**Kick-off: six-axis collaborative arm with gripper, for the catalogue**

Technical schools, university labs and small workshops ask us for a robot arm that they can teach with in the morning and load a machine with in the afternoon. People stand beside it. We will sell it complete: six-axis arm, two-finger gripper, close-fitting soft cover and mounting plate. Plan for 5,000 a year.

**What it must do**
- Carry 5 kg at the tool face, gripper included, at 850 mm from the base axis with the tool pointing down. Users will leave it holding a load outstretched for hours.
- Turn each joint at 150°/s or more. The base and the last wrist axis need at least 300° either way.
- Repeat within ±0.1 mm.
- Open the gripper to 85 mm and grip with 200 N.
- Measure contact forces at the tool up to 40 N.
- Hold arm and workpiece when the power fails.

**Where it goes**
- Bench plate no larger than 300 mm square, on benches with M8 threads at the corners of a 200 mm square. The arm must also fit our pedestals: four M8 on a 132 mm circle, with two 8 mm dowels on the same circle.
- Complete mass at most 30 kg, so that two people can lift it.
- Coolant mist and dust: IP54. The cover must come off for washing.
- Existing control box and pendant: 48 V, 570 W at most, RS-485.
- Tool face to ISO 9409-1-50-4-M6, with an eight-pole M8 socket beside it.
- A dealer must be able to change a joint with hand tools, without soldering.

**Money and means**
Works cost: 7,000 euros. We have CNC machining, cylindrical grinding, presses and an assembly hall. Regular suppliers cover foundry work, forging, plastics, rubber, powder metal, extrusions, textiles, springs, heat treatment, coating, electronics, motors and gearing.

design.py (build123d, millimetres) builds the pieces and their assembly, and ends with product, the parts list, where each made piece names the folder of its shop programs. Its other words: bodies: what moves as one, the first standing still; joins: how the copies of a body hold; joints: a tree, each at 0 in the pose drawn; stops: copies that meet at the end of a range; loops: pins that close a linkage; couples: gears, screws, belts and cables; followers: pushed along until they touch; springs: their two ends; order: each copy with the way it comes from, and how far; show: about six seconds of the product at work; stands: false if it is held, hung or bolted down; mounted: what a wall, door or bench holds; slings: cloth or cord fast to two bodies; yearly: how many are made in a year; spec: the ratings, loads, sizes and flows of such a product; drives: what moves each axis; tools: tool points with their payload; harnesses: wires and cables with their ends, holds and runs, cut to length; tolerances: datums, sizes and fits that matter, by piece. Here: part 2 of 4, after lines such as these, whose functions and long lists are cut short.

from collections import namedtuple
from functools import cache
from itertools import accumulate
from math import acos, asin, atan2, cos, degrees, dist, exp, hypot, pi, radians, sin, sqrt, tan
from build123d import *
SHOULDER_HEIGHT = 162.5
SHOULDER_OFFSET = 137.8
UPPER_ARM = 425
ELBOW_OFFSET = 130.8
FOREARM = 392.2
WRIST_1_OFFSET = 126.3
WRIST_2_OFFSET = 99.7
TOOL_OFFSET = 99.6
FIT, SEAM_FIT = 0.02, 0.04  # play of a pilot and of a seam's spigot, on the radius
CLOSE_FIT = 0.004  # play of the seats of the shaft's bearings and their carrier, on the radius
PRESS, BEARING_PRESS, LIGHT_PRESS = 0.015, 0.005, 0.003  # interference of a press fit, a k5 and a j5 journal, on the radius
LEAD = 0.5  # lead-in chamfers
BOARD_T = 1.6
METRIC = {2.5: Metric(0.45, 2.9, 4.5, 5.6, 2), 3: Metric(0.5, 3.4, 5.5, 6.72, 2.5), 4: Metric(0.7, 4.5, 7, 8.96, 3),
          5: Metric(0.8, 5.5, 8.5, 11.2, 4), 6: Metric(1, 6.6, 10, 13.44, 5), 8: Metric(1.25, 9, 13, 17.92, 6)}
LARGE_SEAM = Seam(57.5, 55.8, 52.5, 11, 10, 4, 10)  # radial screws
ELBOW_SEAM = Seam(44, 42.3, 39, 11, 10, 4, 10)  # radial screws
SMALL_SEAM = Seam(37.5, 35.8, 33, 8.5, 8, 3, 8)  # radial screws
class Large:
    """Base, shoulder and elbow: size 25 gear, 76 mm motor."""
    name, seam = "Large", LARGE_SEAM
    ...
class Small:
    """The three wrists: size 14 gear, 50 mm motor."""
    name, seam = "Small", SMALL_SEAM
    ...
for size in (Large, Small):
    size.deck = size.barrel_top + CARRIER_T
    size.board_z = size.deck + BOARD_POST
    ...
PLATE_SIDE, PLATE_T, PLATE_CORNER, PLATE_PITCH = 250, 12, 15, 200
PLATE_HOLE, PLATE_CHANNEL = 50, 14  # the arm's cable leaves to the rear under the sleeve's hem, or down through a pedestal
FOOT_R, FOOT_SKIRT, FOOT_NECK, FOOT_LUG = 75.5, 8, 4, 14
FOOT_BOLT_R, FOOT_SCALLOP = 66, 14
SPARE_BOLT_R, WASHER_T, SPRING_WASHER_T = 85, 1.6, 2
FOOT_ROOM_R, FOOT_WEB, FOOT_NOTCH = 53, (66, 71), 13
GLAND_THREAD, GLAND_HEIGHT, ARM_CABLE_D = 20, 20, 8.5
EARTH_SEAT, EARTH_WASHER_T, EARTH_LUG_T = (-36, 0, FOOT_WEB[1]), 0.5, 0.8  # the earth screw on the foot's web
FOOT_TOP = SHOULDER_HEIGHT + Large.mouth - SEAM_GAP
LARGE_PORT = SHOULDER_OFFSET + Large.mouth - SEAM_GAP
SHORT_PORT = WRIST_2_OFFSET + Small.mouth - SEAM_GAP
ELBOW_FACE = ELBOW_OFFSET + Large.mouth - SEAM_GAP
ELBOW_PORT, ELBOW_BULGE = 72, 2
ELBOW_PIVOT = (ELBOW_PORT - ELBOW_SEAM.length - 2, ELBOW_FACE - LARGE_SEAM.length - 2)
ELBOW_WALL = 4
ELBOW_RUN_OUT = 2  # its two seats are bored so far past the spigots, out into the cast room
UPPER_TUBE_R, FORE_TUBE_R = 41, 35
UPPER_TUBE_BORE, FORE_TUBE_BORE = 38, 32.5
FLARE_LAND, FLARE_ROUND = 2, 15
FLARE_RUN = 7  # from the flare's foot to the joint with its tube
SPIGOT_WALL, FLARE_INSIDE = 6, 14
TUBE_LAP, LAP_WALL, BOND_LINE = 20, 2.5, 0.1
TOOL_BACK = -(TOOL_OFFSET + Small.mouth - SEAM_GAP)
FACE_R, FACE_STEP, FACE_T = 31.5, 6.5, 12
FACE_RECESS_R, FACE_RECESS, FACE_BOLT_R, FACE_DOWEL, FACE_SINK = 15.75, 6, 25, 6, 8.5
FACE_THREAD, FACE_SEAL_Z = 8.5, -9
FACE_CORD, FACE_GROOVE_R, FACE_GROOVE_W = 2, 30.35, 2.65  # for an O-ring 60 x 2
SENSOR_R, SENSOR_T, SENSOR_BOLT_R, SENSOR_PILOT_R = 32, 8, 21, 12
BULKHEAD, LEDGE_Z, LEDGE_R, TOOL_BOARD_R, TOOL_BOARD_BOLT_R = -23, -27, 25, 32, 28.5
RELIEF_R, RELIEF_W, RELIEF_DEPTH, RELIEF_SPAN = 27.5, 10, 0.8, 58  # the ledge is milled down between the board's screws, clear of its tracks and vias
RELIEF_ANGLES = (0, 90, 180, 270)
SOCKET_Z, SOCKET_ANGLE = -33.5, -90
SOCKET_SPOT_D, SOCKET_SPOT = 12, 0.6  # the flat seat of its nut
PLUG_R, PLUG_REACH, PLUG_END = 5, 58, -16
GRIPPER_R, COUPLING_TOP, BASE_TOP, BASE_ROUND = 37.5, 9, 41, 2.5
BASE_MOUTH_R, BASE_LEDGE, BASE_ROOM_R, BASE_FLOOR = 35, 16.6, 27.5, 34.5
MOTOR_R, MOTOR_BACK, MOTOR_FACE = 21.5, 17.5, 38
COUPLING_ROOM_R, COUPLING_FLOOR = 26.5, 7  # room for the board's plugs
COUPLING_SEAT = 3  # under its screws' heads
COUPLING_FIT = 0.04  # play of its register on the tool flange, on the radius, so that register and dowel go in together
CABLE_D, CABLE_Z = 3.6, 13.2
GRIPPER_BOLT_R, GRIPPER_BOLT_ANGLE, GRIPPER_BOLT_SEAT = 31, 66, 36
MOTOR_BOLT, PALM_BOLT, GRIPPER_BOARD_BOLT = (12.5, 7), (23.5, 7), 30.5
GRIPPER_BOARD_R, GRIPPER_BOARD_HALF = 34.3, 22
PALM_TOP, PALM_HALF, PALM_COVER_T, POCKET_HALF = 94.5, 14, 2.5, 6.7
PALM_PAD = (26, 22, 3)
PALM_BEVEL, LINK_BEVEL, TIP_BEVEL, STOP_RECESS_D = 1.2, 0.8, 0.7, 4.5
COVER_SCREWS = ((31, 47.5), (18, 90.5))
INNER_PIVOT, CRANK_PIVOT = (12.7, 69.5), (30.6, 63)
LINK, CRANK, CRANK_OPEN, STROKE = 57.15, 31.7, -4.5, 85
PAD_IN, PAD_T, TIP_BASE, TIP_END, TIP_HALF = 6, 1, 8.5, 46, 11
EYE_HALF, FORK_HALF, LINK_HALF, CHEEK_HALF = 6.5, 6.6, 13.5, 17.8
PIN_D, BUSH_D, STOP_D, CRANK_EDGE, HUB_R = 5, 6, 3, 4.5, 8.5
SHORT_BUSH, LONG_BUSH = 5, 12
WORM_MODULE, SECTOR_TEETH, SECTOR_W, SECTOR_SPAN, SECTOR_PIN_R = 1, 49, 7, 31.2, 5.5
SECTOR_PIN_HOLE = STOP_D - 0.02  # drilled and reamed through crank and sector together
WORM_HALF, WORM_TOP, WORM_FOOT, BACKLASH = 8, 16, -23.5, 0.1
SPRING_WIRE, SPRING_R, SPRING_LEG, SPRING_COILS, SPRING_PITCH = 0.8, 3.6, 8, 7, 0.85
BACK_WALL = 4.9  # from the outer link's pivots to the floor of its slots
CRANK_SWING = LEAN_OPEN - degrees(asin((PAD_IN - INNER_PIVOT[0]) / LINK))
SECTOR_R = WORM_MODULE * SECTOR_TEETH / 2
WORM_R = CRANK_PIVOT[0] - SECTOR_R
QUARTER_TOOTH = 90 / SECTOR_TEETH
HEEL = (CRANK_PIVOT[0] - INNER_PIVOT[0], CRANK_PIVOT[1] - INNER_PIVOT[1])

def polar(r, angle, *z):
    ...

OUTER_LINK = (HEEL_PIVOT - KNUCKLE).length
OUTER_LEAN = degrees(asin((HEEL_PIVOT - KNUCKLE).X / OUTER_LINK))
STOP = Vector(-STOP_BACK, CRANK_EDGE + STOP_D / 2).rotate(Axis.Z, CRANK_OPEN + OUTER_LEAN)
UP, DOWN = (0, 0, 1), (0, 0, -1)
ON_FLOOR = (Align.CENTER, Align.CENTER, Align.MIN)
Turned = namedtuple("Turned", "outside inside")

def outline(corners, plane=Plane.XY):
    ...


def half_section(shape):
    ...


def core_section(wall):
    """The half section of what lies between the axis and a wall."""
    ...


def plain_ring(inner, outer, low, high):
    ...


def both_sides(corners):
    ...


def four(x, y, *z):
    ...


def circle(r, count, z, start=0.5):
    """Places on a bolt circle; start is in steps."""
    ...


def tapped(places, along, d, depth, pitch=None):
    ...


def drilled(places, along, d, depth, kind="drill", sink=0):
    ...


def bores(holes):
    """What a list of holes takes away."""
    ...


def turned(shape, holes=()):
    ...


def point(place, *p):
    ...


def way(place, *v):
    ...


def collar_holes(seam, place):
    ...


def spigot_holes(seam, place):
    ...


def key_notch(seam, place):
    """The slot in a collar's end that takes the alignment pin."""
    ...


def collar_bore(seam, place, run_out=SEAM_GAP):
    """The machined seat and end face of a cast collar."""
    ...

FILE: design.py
def make_spring_washer():
    with BuildPart() as piece:
        revolve(half_section(plain_ring(4.1, 7.4, 0, SPRING_WASHER_T)), Axis.Z)
        Box(8, 1, 6, rotation=(20, 0, -70), align=(Align.MIN, Align.CENTER, Align.CENTER), mode=Mode.SUBTRACT)
    return piece.part


def make_cable_gland():
    with BuildPart() as piece:
        revolve(core_section([(11, -GLAND_HEIGHT, 3), (11, 0), (GLAND_THREAD / 2, 0), (GLAND_THREAD / 2, 6, -LEAD)]), Axis.Z)
        for top, height in ((0, 4), (-8, 7)):
            with BuildSketch(Plane.XY.offset(top)):
                RegularPolygon(12, 6, major_radius=False)
            extrude(amount=-height)
        Cylinder(ARM_CABLE_D / 2, 3 * GLAND_HEIGHT, mode=Mode.SUBTRACT)
    return piece.part


# ---------------------------------------------------------------- plate and foot
def plate_corners():
    """The square, with the channel from its rear edge to the hole under the foot."""
    first, *others = four(PLATE_SIDE / 2, PLATE_SIDE / 2, -PLATE_CORNER)
    r, half = PLATE_HOLE / 2, PLATE_CHANNEL / 2
    return [first, *both_sides([(half, PLATE_SIDE / 2, 2), (half, r, 3), (r, r, 12), (r, -r, 12)]), *others]


def foot_dowels(z):
    return [polar(FOOT_BOLT_R, a, z) for a in (0, 180)]


def plate_holes():
    return (drilled(four(PLATE_PITCH / 2, PLATE_PITCH / 2, PLATE_T), DOWN, METRIC[8].clear, PLATE_T + 0.5) + drilled(foot_dowels(PLATE_T), DOWN, 7.98, 8, "ream")
            + tapped(circle(FOOT_BOLT_R, 4, PLATE_T) + circle(SPARE_BOLT_R, 4, PLATE_T), DOWN, 8, PLATE_T + 2.5))


def make_plate():
    with BuildPart() as piece:
        extrude(outline(plate_corners()), PLATE_T, UP)
        chamfer(piece.edges().group_by(Axis.Z)[-1], LEAD)
        add(bores(plate_holes()), mode=Mode.SUBTRACT)
    return piece.part


def foot_shape():
    seam = LARGE_SEAM
    neck = FOOT_TOP - seam.length
    return Turned([(FOOT_R - LEAD, 0), (FOOT_R, LEAD), (FOOT_R, FOOT_SKIRT), (seam.outer, neck - FOOT_NECK), (seam.outer, neck), (seam.collar, neck), (seam.collar, FOOT_TOP)],
                  [(FOOT_ROOM_R + 3, 0), (FOOT_ROOM_R - 1, FOOT_WEB[0], 3), (GLAND_THREAD / 2 - 1, FOOT_WEB[0]), (GLAND_THREAD / 2 - 1, FOOT_WEB[1]), (seam.seat - 3, FOOT_WEB[1], 3),
                   (seam.seat - 1.5, neck - 2), (seam.seat, neck - 0.5), (seam.seat, FOOT_TOP - LEAD), (seam.seat + LEAD, FOOT_TOP)])


def foot_holes():
    return (drilled(circle(FOOT_BOLT_R, 4, 0), UP, 8.5, FOOT_LUG + 0.5) + drilled(foot_dowels(0), UP, 8.03, 9, "ream")
            + tapped([(0, 0, FOOT_WEB[0])], UP, GLAND_THREAD, 8, 1.5) + tapped([EARTH_SEAT], DOWN, 4, 7) + collar_holes(LARGE_SEAM, Pos(0, 0, FOOT_TOP)))


def foot_scallops():
    """The four cast recesses over the foot's screws."""
    with BuildPart() as scallops:
        with BuildSketch(Plane.XY.offset(FOOT_LUG)):
            with PolarLocations(FOOT_BOLT_R + 10, 4, 45):
                SlotCenterToCenter(20, FOOT_SCALLOP)
        extrude(amount=FOOT_TOP, taper=-1)
    return scallops.part


def make_foot():
    with BuildPart() as piece:
        revolve(half_section(foot_shape()), Axis.Z)
        add(foot_scallops(), mode=Mode.SUBTRACT)
        Box(FOOT_NOTCH + 1, 2 * FOOT_R, FOOT_NOTCH, align=(Align.CENTER, Align.MIN, Align.MIN), mode=Mode.SUBTRACT)  # the cable's way out where the foot stands on a plain table
        add([key_notch(LARGE_SEAM, Pos(0, 0, FOOT_TOP)), *bores(foot_holes())], mode=Mode.SUBTRACT)
    return piece.part


# ---------------------------------------------------------------- tubes and elbow piece
Tube = namedtuple("Tube", "length r bore seams")
UPPER_TUBE = Tube(UPPER_ARM - 2 * LARGE_PORT, UPPER_TUBE_R, UPPER_TUBE_BORE, (LARGE_SEAM, LARGE_SEAM))
FORE_TUBE = Tube(FOREARM - ELBOW_PORT - SHORT_PORT, FORE_TUBE_R, FORE_TUBE_BORE, (ELBOW_SEAM, SMALL_SEAM))


def flare_foot(tube, seam):
    return FLARE_LAND + max(seam.outer - tube.r, 8)


def tube_span(tube):
    """Where the drawn tube starts and ends, between its two flared ends."""
    first, last = (flare_foot(tube, seam) + FLARE_RUN for seam in tube.seams)
    return first, tube.length - last


def tube_end_shape(tube, seam):
    """A spigot for the seam, a flare, and a sleeve that is bonded into the tube; z = 0 is the seam's shoulder."""
    spigot, mouth, sleeve, bore = seam.seat - SEAM_FIT, seam.seat - SPIGOT_WALL, tube.bore - BOND_LINE, tube.bore - LAP_WALL
    butt = flare_foot(tube, seam) + FLARE_RUN
    top = butt + TUBE_LAP
    return Turned([(spigot - LEAD, -seam.length), (spigot, LEAD - seam.length), (spigot, 0), (seam.outer, 0), (seam.outer, FLARE_LAND), (tube.r, flare_foot(tube, seam), FLARE_ROUND),
                   (tube.r, butt), (sleeve, butt), (sleeve, top - LEAD), (sleeve - LEAD, top)],
                  [(mouth + LEAD, -seam.length), (mouth, LEAD - seam.length), (mouth, 3), (bore, 3 + FLARE_INSIDE), (bore, top - LEAD), (bore + LEAD, top)])


def tube_end(tube, seam):
    return turned(tube_end_shape(tube, seam), spigot_holes(seam, Pos()))


ELBOW_SEAMS = ((LARGE_SEAM, Pos(0, 0, ELBOW_FACE)), (ELBOW_SEAM, Pos(ELBOW_PORT, 0, 0) * Rot(0, 90, 0)))


def elbow_row(angle):
    """The bend's section so many degrees round: its nearest and farthest distance from the inside of the bend, and its half width."""
    t = sin(radians(angle)) ** 2
    half = LARGE_SEAM.outer + (ELBOW_SEAM.outer - LARGE_SEAM.outer) * t
    middle = ELBOW_PIVOT[0] + (ELBOW_PIVOT[1] - ELBOW_PIVOT[0]) * t
    return middle - half, middle + half + ELBOW_BULGE * sin(radians(2 * angle)) ** 2, half


@cache
def elbow_body(wall=0, beyond=0):
    """The elbow piece's outer body, or with a wall the room in it, reaching so far beyond its two ends."""
    sections = []
    for angle in range(0, 91, 15):
        inner, outer, half = elbow_row(angle)
        u, v = polar(-1, angle)
        centre = Vector(ELBOW_PIVOT[0], 0, ELBOW_PIVOT[1]) + Vector(u, 0, v) * (inner + outer) / 2
        with BuildSketch(Plane(centre, (u, 0, v), (-v, 0, u))) as section:
            Ellipse((outer - inner) / 2 - wall, half - wall) if 0 < angle < 90 else Circle(half - wall)
        sections.append(section.sketch)
    with BuildPart() as body:
        loft(sections)
        for seam, place in ELBOW_SEAMS:
            neck = -seam.length - 2
            end = ([(seam.outer - wall, neck), (seam.seat - 1, neck + 1.5), (seam.seat - 1, beyond)] if wall else
                   [(seam.outer, neck), (seam.outer, -seam.length), (seam.collar, 0.05 - seam.length), (seam.collar, beyond)])
            revolve(place * core_section(end), Axis(place))
    return body.part


def elbow_holes():
    return [hole for seam, place in ELBOW_SEAMS for hole in collar_holes(seam, place)]


def make_elbow_piece():
    with BuildPart() as piece:
        add(elbow_body())
        add(elbow_body(ELBOW_WALL, 1), mode=Mode.SUBTRACT)
        for seam, place in ELBOW_SEAMS:
            add([collar_bore(seam, place, ELBOW_RUN_OUT), key_notch(seam, place)], mode=Mode.SUBTRACT)
        add(bores(elbow_holes()), mode=Mode.SUBTRACT)
    return piece.part


# ---------------------------------------------------------------- tool end
TOOL_SEAM = Pos(0, 0, TOOL_BACK) * Rot(180, 0, 0)
SENSOR_BACK = -FACE_T - SENSOR_T
SOCKET = Rot(0, 0, SOCKET_ANGLE) * Pos(SMALL_SEAM.outer, 0, SOCKET_Z) * Rot(0, 90, 0)


def tool_body_shape():
    seam = SMALL_SEAM
    return Turned([(seam.collar, TOOL_BACK), (seam.collar, TOOL_BACK + seam.length), (seam.outer, TOOL_BACK + seam.length), (seam.outer, -FACE_STEP - 1.5), (seam.outer - 1.5, -FACE_STEP)],
                  [(seam.seat + LEAD, TOOL_BACK), (seam.seat, TOOL_BACK + LEAD), (seam.seat, LEDGE_Z), (LEDGE_R, LEDGE_Z), (LEDGE_R, BULKHEAD), (SENSOR_PILOT_R, BULKHEAD),
                   (SENSOR_PILOT_R, SENSOR_BACK), (SENSOR_R, SENSOR_BACK), (SENSOR_R, -FACE_STEP - LEAD), (SENSOR_R + LEAD, -FACE_STEP)])


def tool_body_holes():
    return (drilled(circle(SENSOR_BOLT_R, 4, BULKHEAD, 0.75), UP, METRIC[3].clear, 3.5) + tapped(circle(TOOL_BOARD_BOLT_R, 4, LEDGE_Z), UP, 2.5, 4.2)
            + drilled([point(SOCKET)], way(SOCKET, *DOWN), SOCKET_SPOT_D, SOCKET_SPOT, "flat") + tapped([point(SOCKET)], way(SOCKET, *DOWN), 8, 6.5, 1) + collar_holes(SMALL_SEAM, TOOL_SEAM))


def make_tool_body():
    with BuildPart() as piece:
        revolve(half_section(tool_body_shape()), Axis.Z)
        with BuildSketch(Plane.XY.offset(LEDGE_Z)):
            for angle in RELIEF_ANGLES:
                SlotArc(Edge.make_circle(RELIEF_R, start_angle=angle - RELIEF_SPAN / 2, end_angle=angle + RELIEF_SPAN / 2), RELIEF_W)
        extrude(amount=RELIEF_DEPTH, dir=UP, mode=Mode.SUBTRACT)
        add([key_notch(SMALL_SEAM, TOOL_SEAM), *bores(tool_body_holes())], mode=Mode.SUBTRACT)
    return piece.part


def tool_flange_shape():
    return Turned([(FACE_R, -FACE_T), (FACE_R, -LEAD), (FACE_R - LEAD, 0)],
                  [(SENSOR_PILOT_R, -FACE_T), (SENSOR_PILOT_R, 1.5 - FACE_T), (0, 1.5 - FACE_T), (0, -FACE_RECESS), (FACE_RECESS_R, -FACE_RECESS), (FACE_RECESS_R, -LEAD), (FACE_RECESS_R + LEAD, 0)])


def tool_flange_holes():
    return ([hole._replace(sink=FACE_SINK) for hole in tapped(circle(FACE_BOLT_R, 4, 0), DOWN, 6, FACE_THREAD)]
            + drilled([polar(FACE_BOLT_R, SOCKET_ANGLE, 0)], DOWN, FACE_DOWEL, 6, "ream")  # 6 H7, ISO 9409-1
            + tapped(circle(SENSOR_BOLT_R, 4, -FACE_T, 0.25), UP, 4, 7.7))


def make_tool_flange():
    with BuildPart() as piece:
        add(turned(tool_flange_shape(), tool_flange_holes()))
        revolve(half_section(plain_ring(FACE_GROOVE_R, SENSOR_R, FACE_SEAL_Z - FACE_GROOVE_W / 2, FACE_SEAL_Z + FACE_GROOVE_W / 2)), Axis.Z, mode=Mode.SUBTRACT)
    return piece.part


def make_flange_seal():
    """It shuts the gap round the flange, and is far softer than the sensor behind it."""
    with BuildPart() as piece:
        Torus((FACE_GROOVE_R + SENSOR_R) / 2, FACE_CORD / 2)
    return piece.part


def sensor_holes():
    through = circle(SENSOR_BOLT_R, 4, SENSOR_BACK, 0.25)
    return tapped(circle(SENSOR_BOLT_R, 4, SENSOR_BACK, 0.75), UP, 3, 6) + drilled(through, UP, METRIC[4].clear, SENSOR_T) + drilled(through, UP, 7.5, 4.5, "flat")


def make_force_sensor():
    with BuildPart() as piece:
        revolve(core_section([(SENSOR_R - FIT, SENSOR_BACK, -LEAD), (SENSOR_R - FIT, SENSOR_BACK + 4), (SENSOR_R - 1, SENSOR_BACK + 4), (SENSOR_R - 1, -FACE_T),
                              (SENSOR_PILOT_R - FIT, -FACE_T), (SENSOR_PILOT_R - FIT, 1 - FACE_T, -0.3)]), Axis.Z)
        add(bores(sensor_holes()), mode=Mode.SUBTRACT)
    return piece.part


def make_tool_socket():
    """M8, eight poles, IEC 61076-2-104. It is turned until its key points at the tool's face, and locked there by its nut."""
    with BuildPart() as piece:
        revolve(core_section([(4, -4.5), (4, 7, -0.3)]), Axis.Z)
        with Locations((0, 0, 7)):
            Cylinder(0.35, 6, mode=Mode.SUBTRACT)
            with PolarLocations(1.9, 7):
                Cylinder(0.35, 6, mode=Mode.SUBTRACT)
            with Locations((-2.9, 0)):
                Box(0.8, 1, 6, mode=Mode.SUBTRACT)
    return piece.part


def make_socket_nut():
    with BuildPart() as piece:
        with BuildSketch():
            RegularPolygon(5, 6, major_radius=False)
            Circle(4, mode=Mode.SUBTRACT)
        extrude(amount=2.5)
    return piece.part


def make_tool_plug():
    top = PLUG_REACH - SMALL_SEAM.outer
    with BuildPart() as piece:
        revolve(outline([(0, 7), (4, 7), (4, 2.2), (PLUG_R, 2.2), (PLUG_R, top, 2), (0, top)], Plane.XZ), Axis.Z)
        with Locations(Pos(0, 0, top - PLUG_R) * Rot(0, -90, 0)):
            Cone(PLUG_R - 0.8, 3, PLUG_END - SOCKET_Z, align=ON_FLOOR)
    return piece.part


def make_tool_board():
    with BuildPart() as piece:
        with BuildSketch():
            Circle(TOOL_BOARD_R)
            Circle(5, mode=Mode.SUBTRACT)
            with PolarLocations(TOOL_BOARD_BOLT_R, 4, 45):
                Circle(1.35, mode=Mode.SUBTRACT)
        extrude(amount=BOARD_T)
    return piece.part


# ---------------------------------------------------------------- gripper: coupling, base and palm
# 719/8 AC and 707 AC, face to face: the 1.1 kN thrust of a full grip counts as 0.42 kN on an angular contact bearing of 25 degrees
WORM_BEARINGS = {"foot": (8, 19, 6), "top": (7, 19, 6)}
WORM_SEAT_R = WORM_BEARINGS["foot"][1] / 2
# The foot journal (j5) is pressed into its bearing. The top one (g5) slides into its own inside the closed palm, and the preload clamps that ring on its shoulder
WORM_JOURNALS = (WORM_BEARINGS["foot"][0] + 2 * LIGHT_PRESS, WORM_BEARINGS["top"][0] - 2 * CLOSE_FIT)
# A set screw under the palm's pad presses a cap on the top bearing's outer ring. It is run in until the worm has no end play, and locked
THRUST_CAP_T, THRUST_TRAVEL, THRUST_SCREW = 3, 0.5, (5, 6)
WORM_RELIEF = (15, 0.4)  # clears the top bearing's inner ring
THRUST_CAP_Z = WORM_TOP + WORM_BEARINGS["top"][2]
ALONG, BACK = (0, 1, 0), (0, -1, 0)


def gripper_bolts(z):
    return four(*polar(GRIPPER_BOLT_R, GRIPPER_BOLT_ANGLE), z)


def coupling_shape():
    low, top = LEAD - FACE_STEP, COUPLING_TOP + 1
    return Turned([(GRIPPER_R - 0.3, low), (GRIPPER_R, low + 0.3), (GRIPPER_R, COUPLING_TOP, -0.2), (BASE_MOUTH_R - FIT, COUPLING_TOP), (BASE_MOUTH_R - FIT, top - 0.3), (BASE_MOUTH_R - FIT - 0.3, top)],
                  [(FACE_R + COUPLING_FIT + LEAD, low), (FACE_R + COUPLING_FIT, low + LEAD), (FACE_R + COUPLING_FIT, 0), (FACE_RECESS_R, 0), (FACE_RECESS_R, COUPLING_FLOOR, -LEAD),
                   (COUPLING_ROOM_R, COUPLING_FLOOR), (COUPLING_ROOM_R, top - LEAD), (COUPLING_ROOM_R + LEAD, top)])


def coupling_holes():
    top = COUPLING_TOP + 1
    return (drilled(circle(FACE_BOLT_R, 4, top), DOWN, METRIC[6].clear, top + 0.3) + drilled(circle(FACE_BOLT_R, 4, top), DOWN, 10.5, top - COUPLING_SEAT, "flat")
            + drilled([polar(FACE_BOLT_R, SOCKET_ANGLE, top)], DOWN, FACE_DOWEL - 0.02, top + 0.3, "ream") + tapped(gripper_bolts(top), DOWN, 5, top + 2))


def gripper_base_shape():
    seat = CRANK_PIVOT[1] + WORM_FOOT
    return Turned([(GRIPPER_R - 0.2, COUPLING_TOP), (GRIPPER_R, COUPLING_TOP + 0.2), (GRIPPER_R, BASE_TOP, BASE_ROUND), (GRIPPER_R - BASE_ROUND, BASE_TOP)],
                  [(BASE_MOUTH_R + 0.3, COUPLING_TOP), (BASE_MOUTH_R, COUPLING_TOP + 0.3), (BASE_MOUTH_R, BASE_LEDGE), (BASE_ROOM_R, BASE_LEDGE), (BASE_ROOM_R, BASE_FLOOR),
                   (MOTOR_R, BASE_FLOOR, -LEAD), (MOTOR_R, MOTOR_FACE), (WORM_SEAT_R - 1.5, MOTOR_FACE), (WORM_SEAT_R - 1.5, seat), (WORM_SEAT_R, seat), (WORM_SEAT_R, BASE_TOP)])


def gripper_base_holes():
    return (drilled(gripper_bolts(BASE_TOP), DOWN, METRIC[5].clear, BASE_TOP - BASE_LEDGE + 0.5) + drilled(gripper_bolts(BASE_TOP), DOWN, 9, BASE_TOP - GRIPPER_BOLT_SEAT, "flat")
            + drilled(four(*MOTOR_BOLT, BASE_TOP), DOWN, METRIC[3].clear, 3.5, sink=METRIC[3].sunk + 0.2) + drilled(four(*PALM_BOLT, BASE_TOP), DOWN, METRIC[3].clear, 7)
            + drilled([polar(GRIPPER_R, SOCKET_ANGLE, CABLE_Z)], polar(-1, SOCKET_ANGLE, 0), 4.8, 3) + tapped(circle(GRIPPER_BOARD_BOLT, 2, BASE_LEDGE, 0), UP, 2.5, 5.2))


def make_cable_grommet():
    return turned(Turned([(2.3, -4), (3, -2.7), (2.4, -2.7), (2.4, 0), (3.2, 0), (2.6, 2)], [(CABLE_D / 2, -4), (CABLE_D / 2, 2)]))


def make_gripper_board():
    with BuildPart() as piece:
        with BuildSketch():
            Circle(GRIPPER_BOARD_R)
            Rectangle(3 * GRIPPER_BOARD_R, 2 * GRIPPER_BOARD_HALF, mode=Mode.INTERSECT)
            with PolarLocations(GRIPPER_BOARD_BOLT, 2):
                Circle(1.35, mode=Mode.SUBTRACT)
        extrude(amount=BOARD_T)
    return piece.part


def gearmotor_holes():
    return tapped(four(*MOTOR_BOLT, MOTOR_FACE), DOWN, 3, 6)


def make_gearmotor():
    return turned(Turned([(MOTOR_R - FIT, MOTOR_BACK, -1), (MOTOR_R - FIT, MOTOR_FACE, -LEAD)], [(0, MOTOR_BACK), (0, MOTOR_FACE - 8), (2.55, MOTOR_FACE - 8), (2.55, MOTOR_FACE)]), gearmotor_holes())


def make_gearmotor_shaft():
    with BuildPart() as piece:
        revolve(core_section([(2.49, MOTOR_FACE - CRANK_PIVOT[1] - 7.9), (2.49, WORM_FOOT + 11, -0.3)]), Axis.Z)
        with Locations((2, 0, WORM_FOOT + 4)):
            Box(2, 6, 8, align=(Align.MIN, Align.CENTER, Align.MIN), mode=Mode.SUBTRACT)
    return piece.part


PALM_FACE = PALM_HALF - PALM_COVER_T
PALM_CORNERS = both_sides([(34.5, BASE_TOP), (34.5, 54, 8), (41.5, 63.5, 8), (29, 81, 20), (20.5, PALM_TOP, 3)])
# The pocket is cut from one side of the palm to the other: the worm runs in its middle, and the sectors swing in its two wings
POCKET_CORNERS = both_sides([(7.2, 50, 3.2), (12.4, 42.5), (12.4, 35, 3.2), (19.8, 35, 3.2), (19.8, 46.2), (24.8, 52.3), (48, 52.3, 3.2), (48, 86, 3.2), (33, 73.7), (24.8, 73.7),
                             (19.8, 79.8), (19.8, 87, 3.2), (13.5, 87, 3.2), (7.2, 76, 3.2)])
PEG, PEG_D = (24.5, 80.2), 4  # two pegs of the cover bring its bushes in line with the palm's


def pairs(z, *places):
    return [(side * x, y, z) for x, y in places for side in (1, -1)]


def pad_screws(y):
    return [(side * 7.5, y, 0) for side in (1, -1)]


def palm_holes():
    seat = CRANK_PIVOT[1] + THRUST_CAP_Z + THRUST_CAP_T + THRUST_TRAVEL - BASE_TOP
    return (tapped(pairs(PALM_FACE, *COVER_SCREWS), DOWN, 2.5, 5.7) + drilled(pairs(-POCKET_HALF, CRANK_PIVOT), DOWN, BUSH_D, 8, "ream")
            + drilled(pairs(-POCKET_HALF, INNER_PIVOT), DOWN, BUSH_D, 8, "ream") + tapped([(x, BASE_TOP, z) for x, z in four(*PALM_BOLT)], ALONG, 3, 6.3)
            + drilled([(0, BASE_TOP, 0)], ALONG, 2 * WORM_SEAT_R, seat, "flat") + tapped([(0, PALM_TOP, 0)], BACK, THRUST_SCREW[0], 8)
            + tapped(pad_screws(PALM_TOP), BACK, 3, 7.5) + drilled(pairs(PALM_FACE, PEG), DOWN, PEG_D + 0.02, PALM_FACE - POCKET_HALF + 0.5, "ream", PEG_D + 0.8))

def make_palm():
    with BuildPart() as piece:
        extrude(outline(PALM_CORNERS, Plane.XY.offset(-PALM_HALF)), PALM_HALF + PALM_FACE, UP)
        chamfer(piece.edges().group_by(Axis.Z)[0], PALM_BEVEL)
        extrude(outline(POCKET_CORNERS, Plane.XY.offset(-POCKET_HALF)), 2 * PALM_HALF, UP, mode=Mode.SUBTRACT)
        add(bores(palm_holes()), mode=Mode.SUBTRACT)
    return piece.part


COVER_BOSSES = ((CRANK_PIVOT, HUB_R - 0.5), (INNER_PIVOT, 4.5), (PEG, PEG_D / 2))
COVER_SINK = 1.4


def palm_cover_holes():
    screws = pairs(PALM_HALF, *COVER_SCREWS)
    return (drilled(screws, DOWN, METRIC[2.5].clear, 3) + drilled(screws, DOWN, 5.3, COVER_SINK, "flat")
            + drilled(pairs(POCKET_HALF, INNER_PIVOT), UP, BUSH_D, 8, "ream") + drilled(pairs(POCKET_HALF, CRANK_PIVOT), UP, BUSH_D, SHORT_BUSH + 0.1, "ream"))


def make_palm_cover():
    with BuildPart() as piece:
        extrude(outline(PALM_CORNERS, Plane.XY.offset(PALM_FACE)), PALM_COVER_T, UP)
        chamfer(piece.edges().group_by(Axis.Z)[-1], PALM_BEVEL)
        for centre, r in COVER_BOSSES:
            with Locations(pairs(POCKET_HALF, centre)):
                Cylinder(r, PALM_FACE - POCKET_HALF, align=ON_FLOOR)
        add(bores(palm_cover_holes()), mode=Mode.SUBTRACT)
    return piece.part


def palm_pad_corners():
    return four(PALM_PAD[0] / 2, PALM_PAD[1] / 2, 2)


def palm_pad_holes():
    return drilled([(x, 0, PALM_PAD[2]) for x, _, _ in pad_screws(0)], DOWN, METRIC[3].clear, 3.5, sink=METRIC[3].sunk + 0.2)


def make_palm_pad():
    with BuildPart() as piece:
        extrude(outline(palm_pad_corners()), PALM_PAD[2], UP)
        add(bores(palm_pad_holes()), mode=Mode.SUBTRACT)
    return piece.part


# ---------------------------------------------------------------- gripper: worm drive
WORM_PITCH = pi * WORM_MODULE
WORM_ROOT, WORM_TIP = WORM_R - 1.25 * WORM_MODULE, WORM_R + WORM_MODULE
WORM_GAP = WORM_PITCH / 2 - 2.5 * WORM_MODULE * tan(radians(20))  # width of the groove at its root
SET_SCREW_Z = WORM_FOOT + 9
HOB_R = WORM_TIP + 0.25 * WORM_MODULE
SECTOR_RIM_R, THROAT_R = SECTOR_R + 1.7 * WORM_MODULE, 8
THROAT_CENTRE = SECTOR_R + WORM_MODULE + THROAT_R


def worm_shape(stock=0):
    """stock is left on the journals, which are ground after hardening."""
    neck, foot, top = WORM_ROOT - 0.2, WORM_FOOT + WORM_BEARINGS["foot"][2], WORM_TOP + WORM_BEARINGS["top"][2]
    foot_r, top_r = (d / 2 + stock for d in WORM_JOURNALS)
    return Turned([(foot_r - 0.3, WORM_FOOT), (foot_r, WORM_FOOT + 0.3), (foot_r, foot), (5, foot), (6, foot + 1), (6, -WORM_HALF - 4.15), (neck, -WORM_HALF - 4.15), (neck, -WORM_HALF), (WORM_TIP, -WORM_HALF),
                   (WORM_TIP, WORM_HALF), (neck, WORM_HALF + 3), (neck, WORM_TOP), (top_r, WORM_TOP), (top_r, top - 0.3), (top_r - 0.3, top)],
                  [(0, WORM_FOOT), (0, top)])


def worm_holes():
    return drilled([(0, 0, WORM_FOOT)], UP, 5, 11.5, "ream") + tapped([(6, 0, SET_SCREW_Z)], (-1, 0, 0), 3, 5)


def make_worm():
    # The hardened flanks are polished, for want of a thread grinder
    flank = (WORM_TIP + 0.2 - WORM_ROOT) * tan(radians(20))
    section = outline([(WORM_ROOT, -WORM_GAP / 2), (WORM_TIP + 0.2, -WORM_GAP / 2 - flank), (WORM_TIP + 0.2, WORM_GAP / 2 + flank), (WORM_ROOT, WORM_GAP / 2)], Plane.XZ)
    with BuildPart() as turn:
        with BuildLine():
            Helix(WORM_PITCH, WORM_PITCH, WORM_R)
        sweep(section, is_frenet=True)
    with BuildPart() as piece:
        revolve(Rot(0, 0, 90) * half_section(worm_shape()), Axis.Z)
        for k in range(-3, 4):
            add(Pos(0, 0, k * WORM_PITCH) * turn.part, mode=Mode.SUBTRACT, clean=False)
        add(bores(worm_holes()), mode=Mode.SUBTRACT, clean=False)
    return piece.part


def thrust_cap_shape():
    r, (relief, depth) = WORM_SEAT_R - SEAM_FIT, WORM_RELIEF
    return Turned([(r - 0.3, 0), (r, 0.3), (r, THRUST_CAP_T)], [(relief / 2, 0), (relief / 2, depth), (0, depth), (0, THRUST_CAP_T)])


def make_thrust_cap():
    return turned(thrust_cap_shape())


def sector_corners():
    """The sector before its teeth are cut. It lies a quarter of a tooth off them, so that turned over it meets the worm's other side."""
    tip, half = SECTOR_RIM_R, SECTOR_SPAN
    side = [(*polar(HUB_R - 0.3, 90 + half), 0), (*polar(13, half), 3.2), (*polar(tip, half), 0)]
    corners = [(-5, -8, 3), (5, -8, 3), *((x, -y, r) for x, y, r in side[1:]), (tip / cos(radians(half)), 0, tip), *side[:0:-1], (5, 8, 3), (-5, 8, 3)]
    return [(*point(Rot(0, 0, QUARTER_TOOTH), x, y)[:2], r) for x, y, r in corners]


def sector_holes():
    pins = [polar(SECTOR_PIN_R, QUARTER_TOOTH + a, SECTOR_W / 2) for a in (90, 270)]
    return drilled([(0, 0, SECTOR_W / 2)], DOWN, PIN_D, SECTOR_W + 0.5, "ream") + drilled(pins, DOWN, SECTOR_PIN_HOLE, SECTOR_W + 0.5, "ream")


def worm_flank(x, z, side):
    """Where a flank of the worm's thread lies along its axis, x from the sector's centre and z from its mid plane, and its slope there."""
    reach, lean, rise = CRANK_PIVOT[0] - x, side * tan(radians(20)), WORM_MODULE / 2
    r = hypot(reach, z)
    return side * (WORM_PITCH / 4 + BACKLASH / 2) - lean * (r - WORM_R) + rise * atan2(z, reach), lean * reach / r + rise * z / r ** 2


def rolled(x, z, side):
    """The point of the sector's tooth that this point of the flank touches."""
    y, slope = worm_flank(x, z, side)
    meets = (SECTOR_R - x) / slope
    return Vector(x, meets).rotate(Axis.Z, degrees((y - meets) / SECTOR_R))


def tooth_gap(z):
    """The gap that the worm rolls out of the sector at height z."""
    root, rim = CRANK_PIVOT[0] - sqrt(HOB_R ** 2 - z ** 2), SECTOR_RIM_R + 0.1
    left, right = ([rolled(x, z, side) for x in (root + 0.2, (root + 2 * rim) / 3, rim)] for side in (1, -1))
    floor = [(root, worm_flank(root, z, side)[0]) for side in (1, -1)]
    with BuildSketch(Plane.XY.offset(z)) as gap:
        with BuildLine():
            ThreePointArc(*left), Line(left[2], right[2]), ThreePointArc(*right), Polyline(left[0], *floor, right[0])
        make_face()
    return gap.sketch


def make_worm_sector():
    with BuildPart() as gap:
        loft([tooth_gap(k * (SECTOR_W + 0.2) / 6) for k in range(-3, 4)])
    with BuildPart() as piece:
        extrude(outline(sector_corners()), SECTOR_W / 2, both=True)
        Torus(THROAT_CENTRE, THROAT_R, rotation=(0, 0, 180), mode=Mode.SUBTRACT)
        add([Rot(0, 0, (4 * k + 2) * QUARTER_TOOTH) * gap.part for k in range(-4, 5)], mode=Mode.SUBTRACT)
        add(bores(sector_holes()), mode=Mode.SUBTRACT)
    return piece.part


# ---------------------------------------------------------------- gripper: fingers
SECTOR_ANGLE = 180 - CRANK_SWING / 2 - CRANK_OPEN  # from the crank's arm to the middle of its sector
CRANK_CORNERS = [(-HUB_R, HUB_R, HUB_R), (-HUB_R, -HUB_R, HUB_R), (1.4, -HUB_R, HUB_R), (22, -CRANK_EDGE, 20), (CRANK + CRANK_EDGE, -CRANK_EDGE, CRANK_EDGE),
                 (CRANK + CRANK_EDGE, CRANK_EDGE, CRANK_EDGE), (8, CRANK_EDGE, 6), (3.4, HUB_R, HUB_R)]
CRANK_FORK = HUB_R  # the sector's slot reaches so far along the arm


def sector_pins(z):
    return [polar(SECTOR_PIN_R, SECTOR_ANGLE + a, z) for a in (90, 270)]


def crank_holes():
    deep = 2 * EYE_HALF + 0.5
    return (drilled([(0, 0, EYE_HALF)], DOWN, PIN_D - 0.02, deep, "ream") + drilled([(CRANK, 0, EYE_HALF)], DOWN, BUSH_D, deep, "ream")
            + drilled(sector_pins(EYE_HALF), DOWN, SECTOR_PIN_HOLE, deep, "ream"))


def make_crank():
    with BuildPart() as piece:
        extrude(outline(CRANK_CORNERS), EYE_HALF, both=True)
        with Locations((CRANK_FORK, 0, 0)):
            Box(3 * HUB_R, 3 * HUB_R, SECTOR_W + 0.1, align=(Align.MAX, Align.CENTER, Align.CENTER), mode=Mode.SUBTRACT)
        add(bores(crank_holes()), mode=Mode.SUBTRACT)
    return piece.part


OUTER_CORNERS = [(7, -9.5, 5.5), (7, OUTER_LINK + 6, 6), (-6.2, OUTER_LINK + 6, 5.5), (-4, 17, 14), (-19, 3, 4.5)]
OUTER_BRIDGE, SLOT_ROUND = (19, 29), 3.2


def outer_slots():
    """The forks at the outer link's two ends, as seen from its inner side: corners (y, z)."""
    return [[(near, -FORK_HALF, SLOT_ROUND), (far, -FORK_HALF, SLOT_ROUND), (far, FORK_HALF, SLOT_ROUND), (near, FORK_HALF, SLOT_ROUND)]
            for near, far in ((-14, OUTER_BRIDGE[0]), (OUTER_BRIDGE[1], OUTER_LINK + 14))]


def outer_link_holes():
    deep = 2 * LINK_HALF + 0.5
    return (drilled([(0, y, LINK_HALF) for y in (0, OUTER_LINK)], DOWN, PIN_D - 0.02, deep, "ream") + drilled([(STOP.X, STOP.Y, LINK_HALF)], DOWN, STOP_D - 0.02, deep, "ream")
            + [hole for side in (1, -1) for hole in drilled([(STOP.X, STOP.Y, side * LINK_HALF)], (0, 0, -side), STOP_RECESS_D, 1.5, "flat")])


def make_outer_link():
    with BuildPart() as piece:
        extrude(outline(OUTER_CORNERS), LINK_HALF, both=True)
        chamfer(piece.edges().filter_by(Plane.XY), LINK_BEVEL)
        for slot in outer_slots():
            extrude(outline(slot, Plane.YZ.offset(BACK_WALL)), 30, (-1, 0, 0), mode=Mode.SUBTRACT)
        add(bores(outer_link_holes()), mode=Mode.SUBTRACT)
    return piece.part


INNER_R = 5.5
INNER_CORNERS = [(-INNER_R, -INNER_R, INNER_R), (LINK + INNER_R, -INNER_R, INNER_R), (LINK + INNER_R, INNER_R, INNER_R), (-INNER_R, INNER_R, INNER_R)]


def inner_link_section():
    """The H of the inner link, whose legs pass the palm on both sides and whose arms hold the distal link: corners (x, z)."""
    start, end, leg = -INNER_R - 0.5, LINK + INNER_R + 0.5, PALM_HALF + 0.3
    half = [(33, leg, 3), (start, leg), (start, CHEEK_HALF), (34, CHEEK_HALF, 8), (42, LINK_HALF, 8), (end, LINK_HALF), (end, FORK_HALF + 0.1), (45, FORK_HALF + 0.1, 3)]
    return [*half, *((x, -z, *r) for x, z, *r in half[::-1])]


def inner_link_holes():
    deep = 2 * CHEEK_HALF + 0.5
    return (drilled([(x, 0, CHEEK_HALF) for x in (0, LINK)], DOWN, PIN_D - 0.02, deep, "ream")
            + [hole for side in (1, -1) for hole in drilled([(x, 0, side * CHEEK_HALF) for x in (18, 27)], (0, 0, -side), 2.5, 4)])


def make_inner_link():
    with BuildPart() as piece:
        extrude(outline(inner_link_section(), Plane.XZ), INNER_R, both=True)
        chamfer(piece.edges().filter_by(Plane.XZ), LEAD)
        extrude(outline(INNER_CORNERS), CHEEK_HALF, both=True, mode=Mode.INTERSECT)
        add(bores(inner_link_holes()), mode=Mode.SUBTRACT)
    return piece.part


DISTAL_TAIL = (HEEL[0] - 5.5, HEEL[1] - 12.5, 3)  # ends the fingertip's curl on the outer link's back
DISTAL_CORNERS = [(-5, TIP_BASE), (-5, -5.2, 5), (8, -5.2, 5.3), DISTAL_TAIL, (HEEL[0] + 4.5, HEEL[1] - 2, 4.5), (HEEL[0] + 4.5, HEEL[1] + 3, 4.5), (10, 2.5, 5.2), (10, TIP_BASE)]
DISTAL_SHOULDER = 6.2
SPRING_SLIT, SLIT_LENGTH, SPRING_ROOF = 8, 13, HEEL[1] + 4.3
ROOF_END = HEEL[0] - 1  # from here on the slit goes right through, so that its roof ends 1.3 thick
TIP_SCREWS, TIP_SEAT, TIP_DOWELS = ((5.8, 3.5), (5.8, -3.5)), TIP_BASE + 3.5, ((-1.5, 4), (-1.5, -4))


def distal_link_holes():
    return (drilled([(0, 0, EYE_HALF), (*HEEL, EYE_HALF)], DOWN, BUSH_D, 2 * EYE_HALF + 0.5, "ream") + tapped([(x, TIP_BASE, z) for x, z in TIP_SCREWS], BACK, 3, 5.3)
            + drilled([(x, TIP_BASE, z) for x, z in TIP_DOWELS], BACK, 2, 3, "ream"))


def make_distal_link():
    with BuildPart() as piece:
        extrude(outline(DISTAL_CORNERS), TIP_HALF, both=True)
        with Locations([(0, DISTAL_SHOULDER, side * (EYE_HALF + 5)) for side in (1, -1)]):
            Box(60, 30, 10, align=(Align.CENTER, Align.MAX, Align.CENTER), mode=Mode.SUBTRACT)
        with BuildSketch(Plane.XZ.offset(-SPRING_ROOF)):
            with Locations((HEEL[0], 0)):
                SlotCenterToCenter(SLIT_LENGTH, SPRING_SLIT)
        extrude(amount=15, mode=Mode.SUBTRACT)
        with BuildSketch(Plane.XZ):
            with Locations((ROOF_END, 0)):
                RectangleRounded(SLIT_LENGTH, SPRING_SLIT, SLOT_ROUND, align=(Align.MIN, Align.CENTER))
        extrude(amount=-SPRING_ROOF, mode=Mode.SUBTRACT)
        add(bores(distal_link_holes()), mode=Mode.SUBTRACT)
    return piece.part


TIP_CORNERS = [(PAD_T - PAD_IN, TIP_BASE, 0.8), (10, TIP_BASE, 0.8), (10, 16.5, 3), (0.8, 20.5, 4), (0.5, TIP_END, 1.5), (PAD_T - PAD_IN, TIP_END, 0.8)]


def fingertip_holes():
    return (drilled([(x, TIP_BASE, z) for x, z in TIP_SCREWS], ALONG, METRIC[3].clear, 5) + drilled([(x, TIP_SEAT + 9, z) for x, z in TIP_SCREWS], BACK, 6, 9, "flat")
            + drilled([(x, TIP_BASE, z) for x, z in TIP_DOWELS], ALONG, 2.02, 3.5, "ream"))


def make_fingertip():
    with BuildPart() as piece:
        extrude(outline(TIP_CORNERS), TIP_HALF, both=True)
        chamfer(piece.edges().filter_by(Plane.XY), TIP_BEVEL)
        add(bores(fingertip_holes()), mode=Mode.SUBTRACT)
    return piece.part


def finger_pad_corners():
    return four(TIP_HALF - TIP_BEVEL, (TIP_END - TIP_BASE) / 2 - TIP_BEVEL, 2)


def make_finger_pad():
    with BuildPart() as piece:
        extrude(outline(finger_pad_corners()), PAD_T, UP)
    return piece.part


def spring_legs():
    """Directions of the finger spring's legs: one bears on the outer link's back, the other on the roof of the distal link's slit."""
    reach = hypot(SPRING_R, SPRING_LEG)
    lean = lambda wall: degrees(asin((wall - SPRING_WIRE / 2) / reach) - asin(SPRING_R / reach))
    return 270 - OUTER_LEAN + lean(BACK_WALL), 180 - lean(SPRING_ROOF - HEEL[1])


def spring_wire():
    """The finger spring's wire: its first tip, where its coil starts and ends, its last tip, and the coil's degrees."""
    first, last = spring_legs()
    wrap = 360 * SPRING_COILS + (last - first - 180) % 360
    half = SPRING_PITCH * wrap / 720
    start, end = Vector(polar(SPRING_R, first + 90, -half)), Vector(polar(SPRING_R, last - 90, half))
    return start + polar(SPRING_LEG, first), start, end, end + polar(SPRING_LEG, last), wrap


def make_finger_spring():
    first_tip, start, end, last_tip, _ = spring_wire()
    r = SPRING_WIRE / 2
    with BuildPart() as piece:
        revolve(half_section(plain_ring(SPRING_R - r - 0.01, SPRING_R + r + 0.01, start.Z - r - 0.01, end.Z + r + 0.01)), Axis.Z)
        for root, tip in ((start, first_tip), (end, last_tip)):
            with Locations(Plane(root, z_dir=tip - root).location):
                Cylinder(r, SPRING_LEG, align=ON_FLOOR)
    return piece.part


# ---------------------------------------------------------------- sleeve
# The sleeve is sewn into one piece: along the arm each left panel laps over the right one's allowance, and at each joint both pairs are cover-stitched, edge to edge, onto a tape.
CLOTH = 1
EASE = 0.3  # between the cloth and what it lies on
ALLOWANCE_W, ALLOWANCE_FADE = 10, 8  # the lap of every seam, and the width over which its ridge runs out
TAPE_W, TAPE_T = 12, 0.2
WRIST_SLACK = 3  # the cloth hangs loose on the wrist
TUCKS = (48, 35)  # its creases lie so far out on the ports of the last two joints
ROUND_POINTS = 45
LARGE_MEET, WRIST_MEET = 64, 54  # panels meet so far from a module's centre, on its output side
FORE_MEET = ELBOW_OFFSET - LARGE_MEET
FOOT_MEET, FOOT_HEM, TOOL_HEM = 66, 0.2, -8.5
HEMS, HEM_LIFT = {"foot": 16, "tool": 5}, 0.7
RIM_RIDGE, RIM_RIDGE_HALF = 1.8, 4.5  # each lid's rim stands out as a ridge in the cloth
FOLD_STEPS, FOLD_FADE = 150, 9
# A fold: its start, middle and end as (section, degrees from the outer seam), its height and its half width.
FOLDS = {
    "foot": [((45, 85), (37, 105), (32, 160), 3, 3.5), ((37, -15), (39, 20), (41, 55), 1, 3.5)],
    "base": [((30, -45), (31, 5), (37, 63), 3, 4.5), ((20, -30), (23, 5), (28, 40), 2, 4), ((27, 95), (34, 130), (50, 185), 2, 3.5),
             ((12, -25), (15, 10), (20, 50), 1.5, 4), ((41, -30), (42, 0), (45, 35), 2, 4.5), ((5, -25), (6, 5), (9, 40), 1, 3.5)],
    "upper arm": [((201, 150), (203, 115), (200, 60), 2.5, 3), ((194, 155), (194, 125), (190, 70), 2.5, 3), ((185, 160), (182, 130), (174, 75), 2, 3.5),
                  ((178, 165), (168, 125), (160, 80), 1.5, 3.5), ((129, 200), (128, 172), (133, 130), 1.5, 4), ((62, 160), (63, 125), (66, 95), 1.5, 4),
                  ((136, 150), (135, 100), (135, 35), 2.5, 3), ((125, 145), (125, 115), (125, 85), 1.5, 3.5), ((44, 150), (46, 125), (45, 100), 1.5, 3.5)],
    "forearm": [((63, 0), (61, 90), (54, 160), 3, 3.5), ((50, -10), (47, 95), (41, 160), 4, 3.5), ((39, -20), (35, 95), (30, 155), 4.5, 3.5),
                ((28, -20), (24, 85), (21, 150), 4.5, 3.5), ((17, -10), (15, 85), (11, 150), 4, 3), ((8, -20), (6, 50), (5, 120), 2.5, 3),
                ((86, 20), (92, 75), (98, 130), 1, 3.5), ((76, 30), (75, 95), (72, 145), 1.5, 3.5), ((206, 15), (212, 50), (228, 80), 2, 3.5),
                ((183, -40), (187, 0), (196, 55), 2, 4), ((216, 85), (226, 100), (238, 110), 1, 3.5)],
    "wrist 1": [((62, 50), (61, 100), (60, 145), 3.5, 3.5), ((46, 35), (45, 120), (36, 215), 4.5, 3), ((34, 10), (32, 105), (12, 185), 4.5, 3),
                ((23, -20), (20, 85), (2, 145), 4.5, 3), ((12, -40), (11, 45), (4, 110), 3.5, 3)],
    "wrist 2": [((69, -10), (73, 45), (77, 95), 3, 3), ((52, 60), (64, 90), (80, 108), 3.5, 3), ((46, 72), (56, 105), (80, 128), 3.5, 3),
                ((38, 95), (48, 122), (80, 142), 3, 3), ((22, 110), (28, 130), (38, 148), 2, 3)],
    "tool": [((20, 130), (18, 180), (20, 230), 2.5, 5)],
}


def blend(a, b, reach):
    """The nearer of two distances, bridged where they come within reach of each other."""
    return min(a, b) - max(reach - abs(a - b), 0) ** 2 / (4 * reach)


def corner(a, b, r):
    """Distance to the edge where two faces meet, rounded with r."""
    return hypot(max(a + r, 0), max(b + r, 0)) + min(max(a, b) + r, 0) - r


def off_barrel(s, x, y, z):
    """Distance from a module's barrel with its lid."""
    above_rim = z - s.rim_z - x * tan(radians(s.rim_tilt))
    above_top = z - s.top_z - x * tan(radians(s.top_tilt))
    if above_rim < 4:
        r = s.radius + max(1 + min(above_rim, 0) / 25, 0)
    else:
        r = s.radius + 1 - (s.radius + 1 - s.top_r) * min((above_rim - 4) / max(above_rim - above_top - 3, 1), 1)
    r += RIM_RIDGE * exp(-((above_rim - 2) / RIM_RIDGE_HALF) ** 2) * ramp(x / s.radius, [(0.4, 1), (0.85, 0)])
    return corner(hypot(x, y) - r, above_top * cos(radians(s.top_tilt)), s.top_round - 1)


def ramp(x, rows):
    """Eases from each (x, value) to the next."""
    for (x0, a), (x1, b) in zip(rows, rows[1:]):
        if x <= x1:
            t = max(x - x0, 0) / (x1 - x0)
            return a + (b - a) * t * t * (3 - 2 * t)
    return rows[-1][1]


def off_tee(s, x, y, z, below, above, port_r=None):
    """Distance from a module whose two crotches the cloth bridges, by so much on the output's side and on the lid's."""
    port = hypot(y, z, 3 * min(x, 0), max(z - max(x, 0), 0)) - (port_r or s.radius)
    return blend(off_barrel(s, x, y, z), port, ramp(z, [(-s.radius, below), (0, 0.2), (s.radius, above)]))


def off_foot(x, y, z):
    cone = FOOT_R - (FOOT_R - LARGE_SEAM.outer) * (z - FOOT_SKIRT) / (FOOT_TOP - LARGE_SEAM.length - FOOT_NECK - FOOT_SKIRT)
    return hypot(x, y) - max(min(cone + ramp(z, [(FOOT_SKIRT, 0), (30, 2), (80, 0)]), FOOT_R + 0.5), Large.radius)


def off_base(x, y, z):
    return off_tee(Large, x, y, z, 13, 15) - ramp(z, [(50, 0), (66, 2)]) * ramp(x, [(50, 1), (70, 0)])


def off_upper_arm(x, y, z):
    x = min(x, UPPER_ARM - x)
    sag = ramp(x, [(85, 0), (115, 3)]) * max(-z, 0) / UPPER_TUBE_R
    return off_tee(Large, x, y, z, 6, 22, ramp(x, [(LARGE_PORT, Large.radius), (LARGE_PORT + 40, UPPER_TUBE_R)])) - sag


def off_elbow(x, y, z):
    if x > ELBOW_PIVOT[0]:
        return hypot(y, z) - ramp(x, [(ELBOW_PORT, ELBOW_SEAM.outer + 0.5), (ELBOW_PORT + 45, FORE_TUBE_R + 1)])
    if z > ELBOW_PIVOT[1]:
        return hypot(x, y) - Large.radius
    inner, outer, half = elbow_row(degrees(atan2(ELBOW_PIVOT[1] - z, ELBOW_PIVOT[0] - x)))
    return (hypot((2 * dist((x, z), ELBOW_PIVOT) - inner - outer) / (outer - inner), y / half) - 1) * half - 0.5


def off_forearm(x, y, z):
    if x > FOREARM / 2:
        return off_tee(Small, FOREARM - x, y, -z, 28, 22, ramp(x, [(FOREARM / 2, FORE_TUBE_R + 1), (335, Small.radius)])) - ramp(z, [(-40, 0), (20, WRIST_SLACK)]) * ramp(x, [(290, 0), (345, 1)])
    crotch = blend(hypot(x, y) - Large.radius + max(58 - z, 0) ** 2 / 50, hypot(y, z) - ELBOW_SEAM.outer + (x - 64) ** 2 / 50, 18)
    return min(off_elbow(x, y, z), crotch)


def tuck(x, z):
    """1 in the crease where the cloth is drawn tight under a side port, and 0 away from it."""
    return ramp(abs(x), [(4, 1), (11, 0)]) * ramp(z, [(-22, 1), (-8, 0)])


def off_wrist_1(x, y, z):
    return off_tee(Small, x, y, z, 14, 20) - ramp(z, [(15, WRIST_SLACK), (38, 0)]) + (WRIST_SLACK + EASE) * tuck(x - TUCKS[0], z)


def off_wrist_2(x, y, z):
    slack = ramp(x, [(20, 0), (WRIST_2_OFFSET - WRIST_MEET, WRIST_SLACK)])
    return off_tee(Small, x, y, z, 4, 12, Small.radius + slack - (slack + EASE) * tuck(x - TUCKS[1], z))


def off_tool(x, y, z):
    out, side = polar(hypot(x, y), degrees(atan2(y, x)) - SOCKET_ANGLE)
    plug = corner(corner(abs(side) - PLUG_R - 0.5, abs(out - 30) - (PLUG_REACH - 28.5), 2), SOCKET_Z - PLUG_R - (PLUG_REACH - out) / 3.4 - z, 4)
    return blend(hypot(x, y) - Small.radius, plug, ramp(z, [(SOCKET_Z - 12, 2), (SOCKET_Z, 20)]))


def straight(start, end, across, count):
    """Sections from start to end, each as its centre (x, z) and the way to its outer seam."""
    return [((start[0] + (end[0] - start[0]) * k / count, start[1] + (end[1] - start[1]) * k / count), across) for k in range(count + 1)]


def fan(pivot, centre, first, last, count):
    """Sections that turn about the inside of a bend."""
    ways = [polar(1, first + (last - first) * k / count) for k in range(count + 1)]
    reach = [(centre[0] - pivot[0]) * u + (centre[1] - pivot[1]) * v for u, v in ways]
    return [((pivot[0] + r * u, pivot[1] + r * v), (u, v)) for r, (u, v) in zip(reach, ways)]


SLEEVE = {
    "foot": (off_foot, straight((0, FOOT_HEM), (0, SHOULDER_HEIGHT - FOOT_MEET), (-1, 0), 45)),
    "base": (off_base, fan((SHOULDER_OFFSET - LARGE_MEET, -FOOT_MEET), (0, 0), 180, 90, 90)),
    "upper arm": (off_upper_arm, fan((90, -LARGE_MEET), (0, 0), 180, 90, 60) + straight((90, 0), (UPPER_ARM - 90, 0), (0, 1), 70)[1:-1]
                  + fan((UPPER_ARM - 90, -LARGE_MEET), (UPPER_ARM, 0), 90, 0, 80)),
    "forearm": (off_forearm, fan((80, FORE_MEET), (0, 0), 180, 270, 100) + straight((80, 0), (FOREARM - 70, 0), (0, -1), 80)[1:-1]
                + fan((FOREARM - 70, FORE_MEET), (FOREARM, 0), 270, 360, 60)),
    "wrist 1": (off_wrist_1, fan((WRIST_1_OFFSET - FORE_MEET, -WRIST_MEET), (0, 0), 180, 90, 78)),
    "wrist 2": (off_wrist_2, fan((WRIST_2_OFFSET - WRIST_MEET, -WRIST_MEET), (0, 0), 180, 90, 78)),
    "tool": (off_tool, straight((0, WRIST_MEET - TOOL_OFFSET), (0, TOOL_HEM), (-1, 0), 60)),
}


def ray(section, k, r):
    """The point r out from a section's centre, k steps round from its outer seam."""
    (x, z), (u, v) = section
    along, up = polar(r, 180 * k / ROUND_POINTS)
    return x + along * u, round(up, 9), z + along * v


def drape(link, side):
    """How far the cloth lies from the centre of each section, all round one half."""
    off, sections = SLEEVE[link]

    def radius(section, k):
        low, high = 10, 110
        while high - low > 0.0005:
            r = (low + high) / 2
            x, y, z = ray(section, k, r)
            low, high = (r, high) if off(x, side * y, z) < EASE else (low, r)
        return high

    return [[radius(section, k) for k in range(ROUND_POINTS + 1)] for section in sections]


def fold_line(rows, fold):
    """Points along a fold, which runs through three places (section, degrees from the outer seam)."""
    line = []
    for step in range(FOLD_STEPS + 1):
        t = step / FOLD_STEPS
        i, k = (a * (1 - t) * (1 - 2 * t) + 4 * b * t * (1 - t) + c * t * (2 * t - 1) for a, b, c in zip(*fold[:3]))
        k *= ROUND_POINTS / 180
        i0, k0 = min(max(int(i), 0), len(rows) - 2), min(max(int(k), 0), ROUND_POINTS - 1)
        near, far = ([a + (b - a) * (k - k0) for a, b in zip(*row[k0:k0 + 2])] for row in rows[i0:i0 + 2])
        line.append(([a + (b - a) * (i - i0) for a, b in zip(near, far)], fold[3] * sqrt(4 * t * (1 - t))))
    return line


def gathers(link, rows):
    """How far the folds and the hems lift each point of the drape."""
    folds = [(line := fold_line(rows, fold), fold[4], max(dist(p, line[FOLD_STEPS // 2][0]) for p, _ in line)) for fold in FOLDS[link]]
    ends = [row for row, hemmed in ((rows[0], "foot"), (rows[-1], "tool")) if link != hemmed]
    hem = {"foot": rows[0], "tool": rows[-1]}.get(link)

    def lift(p, k):
        near = [(line, wide) for line, wide, reach in folds if dist(p, line[FOLD_STEPS // 2][0]) < reach + 3 * wide]
        folded = hypot(*(max(high * exp(-(dist(p, q) / wide) ** 2) for q, high in line) for line, wide in near))
        hemmed = ramp(dist(p, hem[k]), [(HEMS[link] - 3, HEM_LIFT), (HEMS[link] + 3, 0)]) if hem else 0
        return folded * ramp(min(dist(p, end[k]) for end in ends), [(0, 0), (FOLD_FADE, 1)]) + hemmed

    return [[lift(p, k) for k, p in enumerate(row)] for row in rows]


def eased(radii):
    """Evens out each section a little, as the cloth's tension does."""
    return [[(a + 6 * b + c) / 8 for a, b, c in zip([row[1], *row], row, [*row[1:], row[-2]])] for row in radii]


def spread(sections, radii):
    return [[ray(section, k, r) for k, r in enumerate(row)] for section, row in zip(sections, radii)]


def thickened(sections, radii):
    """The radii one thickness of cloth further out, square to its face."""
    rows = spread(sections, radii)

    def slant(i, k):
        along = Vector(rows[min(i + 1, len(rows) - 1)][k]) - rows[max(i - 1, 0)][k]
        around = Vector(rows[i][k + 1]) - rows[i][k - 1] if 0 < k < ROUND_POINTS else Vector(0, 1, 0)
        return abs(along.cross(around).normalized().dot(Vector(ray(sections[i], k, 1)) - ray(sections[i], k, 0)))

    return [[r + CLOTH / slant(i, k) for k, r in enumerate(row)] for i, row in enumerate(radii)]


@cache
def lying(link, side):
    """The drape with its folds and hems."""
    smooth = drape(link, side)
    return eased([[r + lift for r, lift in zip(*rows)] for rows in zip(smooth, gathers(link, spread(SLEEVE[link][1], smooth)))])


def lapped(sections, radii):
    """The radii of a panel whose edges lie on the other's allowances."""
    return [[r + (over - r) * ramp(p[1], [(ALLOWANCE_W, 1), (ALLOWANCE_W + ALLOWANCE_FADE, 0)]) for r, over, p in zip(*rows)]
            for rows in zip(radii, thickened(sections, radii), spread(sections, radii))]


def allowance(row):
    """The points by which a section runs on past the seam at its start."""
    points = []
    for y in (ALLOWANCE_W * k / 3 for k in (3, 2, 1)):
        a, b = next((a, b) for a, b in zip(row, row[1:]) if b[1] >= y)
        x, _, z = (u + (v - u) * (y - a[1]) / (b[1] - a[1]) for u, v in zip(a, b))
        points.append((x, -y, z))
    return points


@cache
def panel_curves(link, side=1):
    """The inside and the outside curve of each section of a left (1) or a right (-1) panel."""
    sections, inside = SLEEVE[link][1], lying(link, side if link == "tool" else 1)
    inside = lapped(sections, inside) if side > 0 else inside
    spline = lambda row: Edge.make_spline(row, parameters=list(range(len(row))))
    return [[spline(row if side > 0 else [*allowance(row), *row, *allowance(row[::-1])[::-1]]) for row in rows]
            for rows in zip(spread(sections, inside), spread(sections, thickened(sections, inside)))]


@cache
def panel(link, side=1):
    """The half of a link's sleeve that lies on +y."""
    with BuildPart() as cloth:
        add(Solid.make_loft([Wire([outer, Edge.make_line(outer.end_point(), inner.end_point()), inner, Edge.make_line(inner.start_point(), outer.start_point())])
                             for inner, outer in panel_curves(link, side)]))
    return cloth.part


def sleeve_tape(r):
    """It lies under the seam round a joint"""
    return turned(plain_ring(r + EASE - TAPE_T, r + EASE, -TAPE_W / 2, TAPE_W / 2))


def wrist_tape():
    """It lies round a side port, along x, and follows the loose cloth into its crease"""
    crease = TUCKS[1] + WRIST_MEET - WRIST_2_OFFSET

    def section(x, r):
        points = [(x, *polar(r - WRIST_SLACK * tuck(x - crease, r * sin(radians(angle))), angle)) for angle in range(0, 360, 10)]
        return Face(Wire(Edge.make_spline(points, periodic=True, parameters=list(range(len(points) + 1)))))

    outside, inside = ([section(k * TAPE_W / 6, Small.radius + WRIST_SLACK + EASE - t) for k in (-3, -2, -1, 0, 3)] for t in (0, TAPE_T))
    with BuildPart() as tape:
        loft(outside, ruled=True)
        loft(inside, ruled=True, mode=Mode.SUBTRACT)
    return tape.part
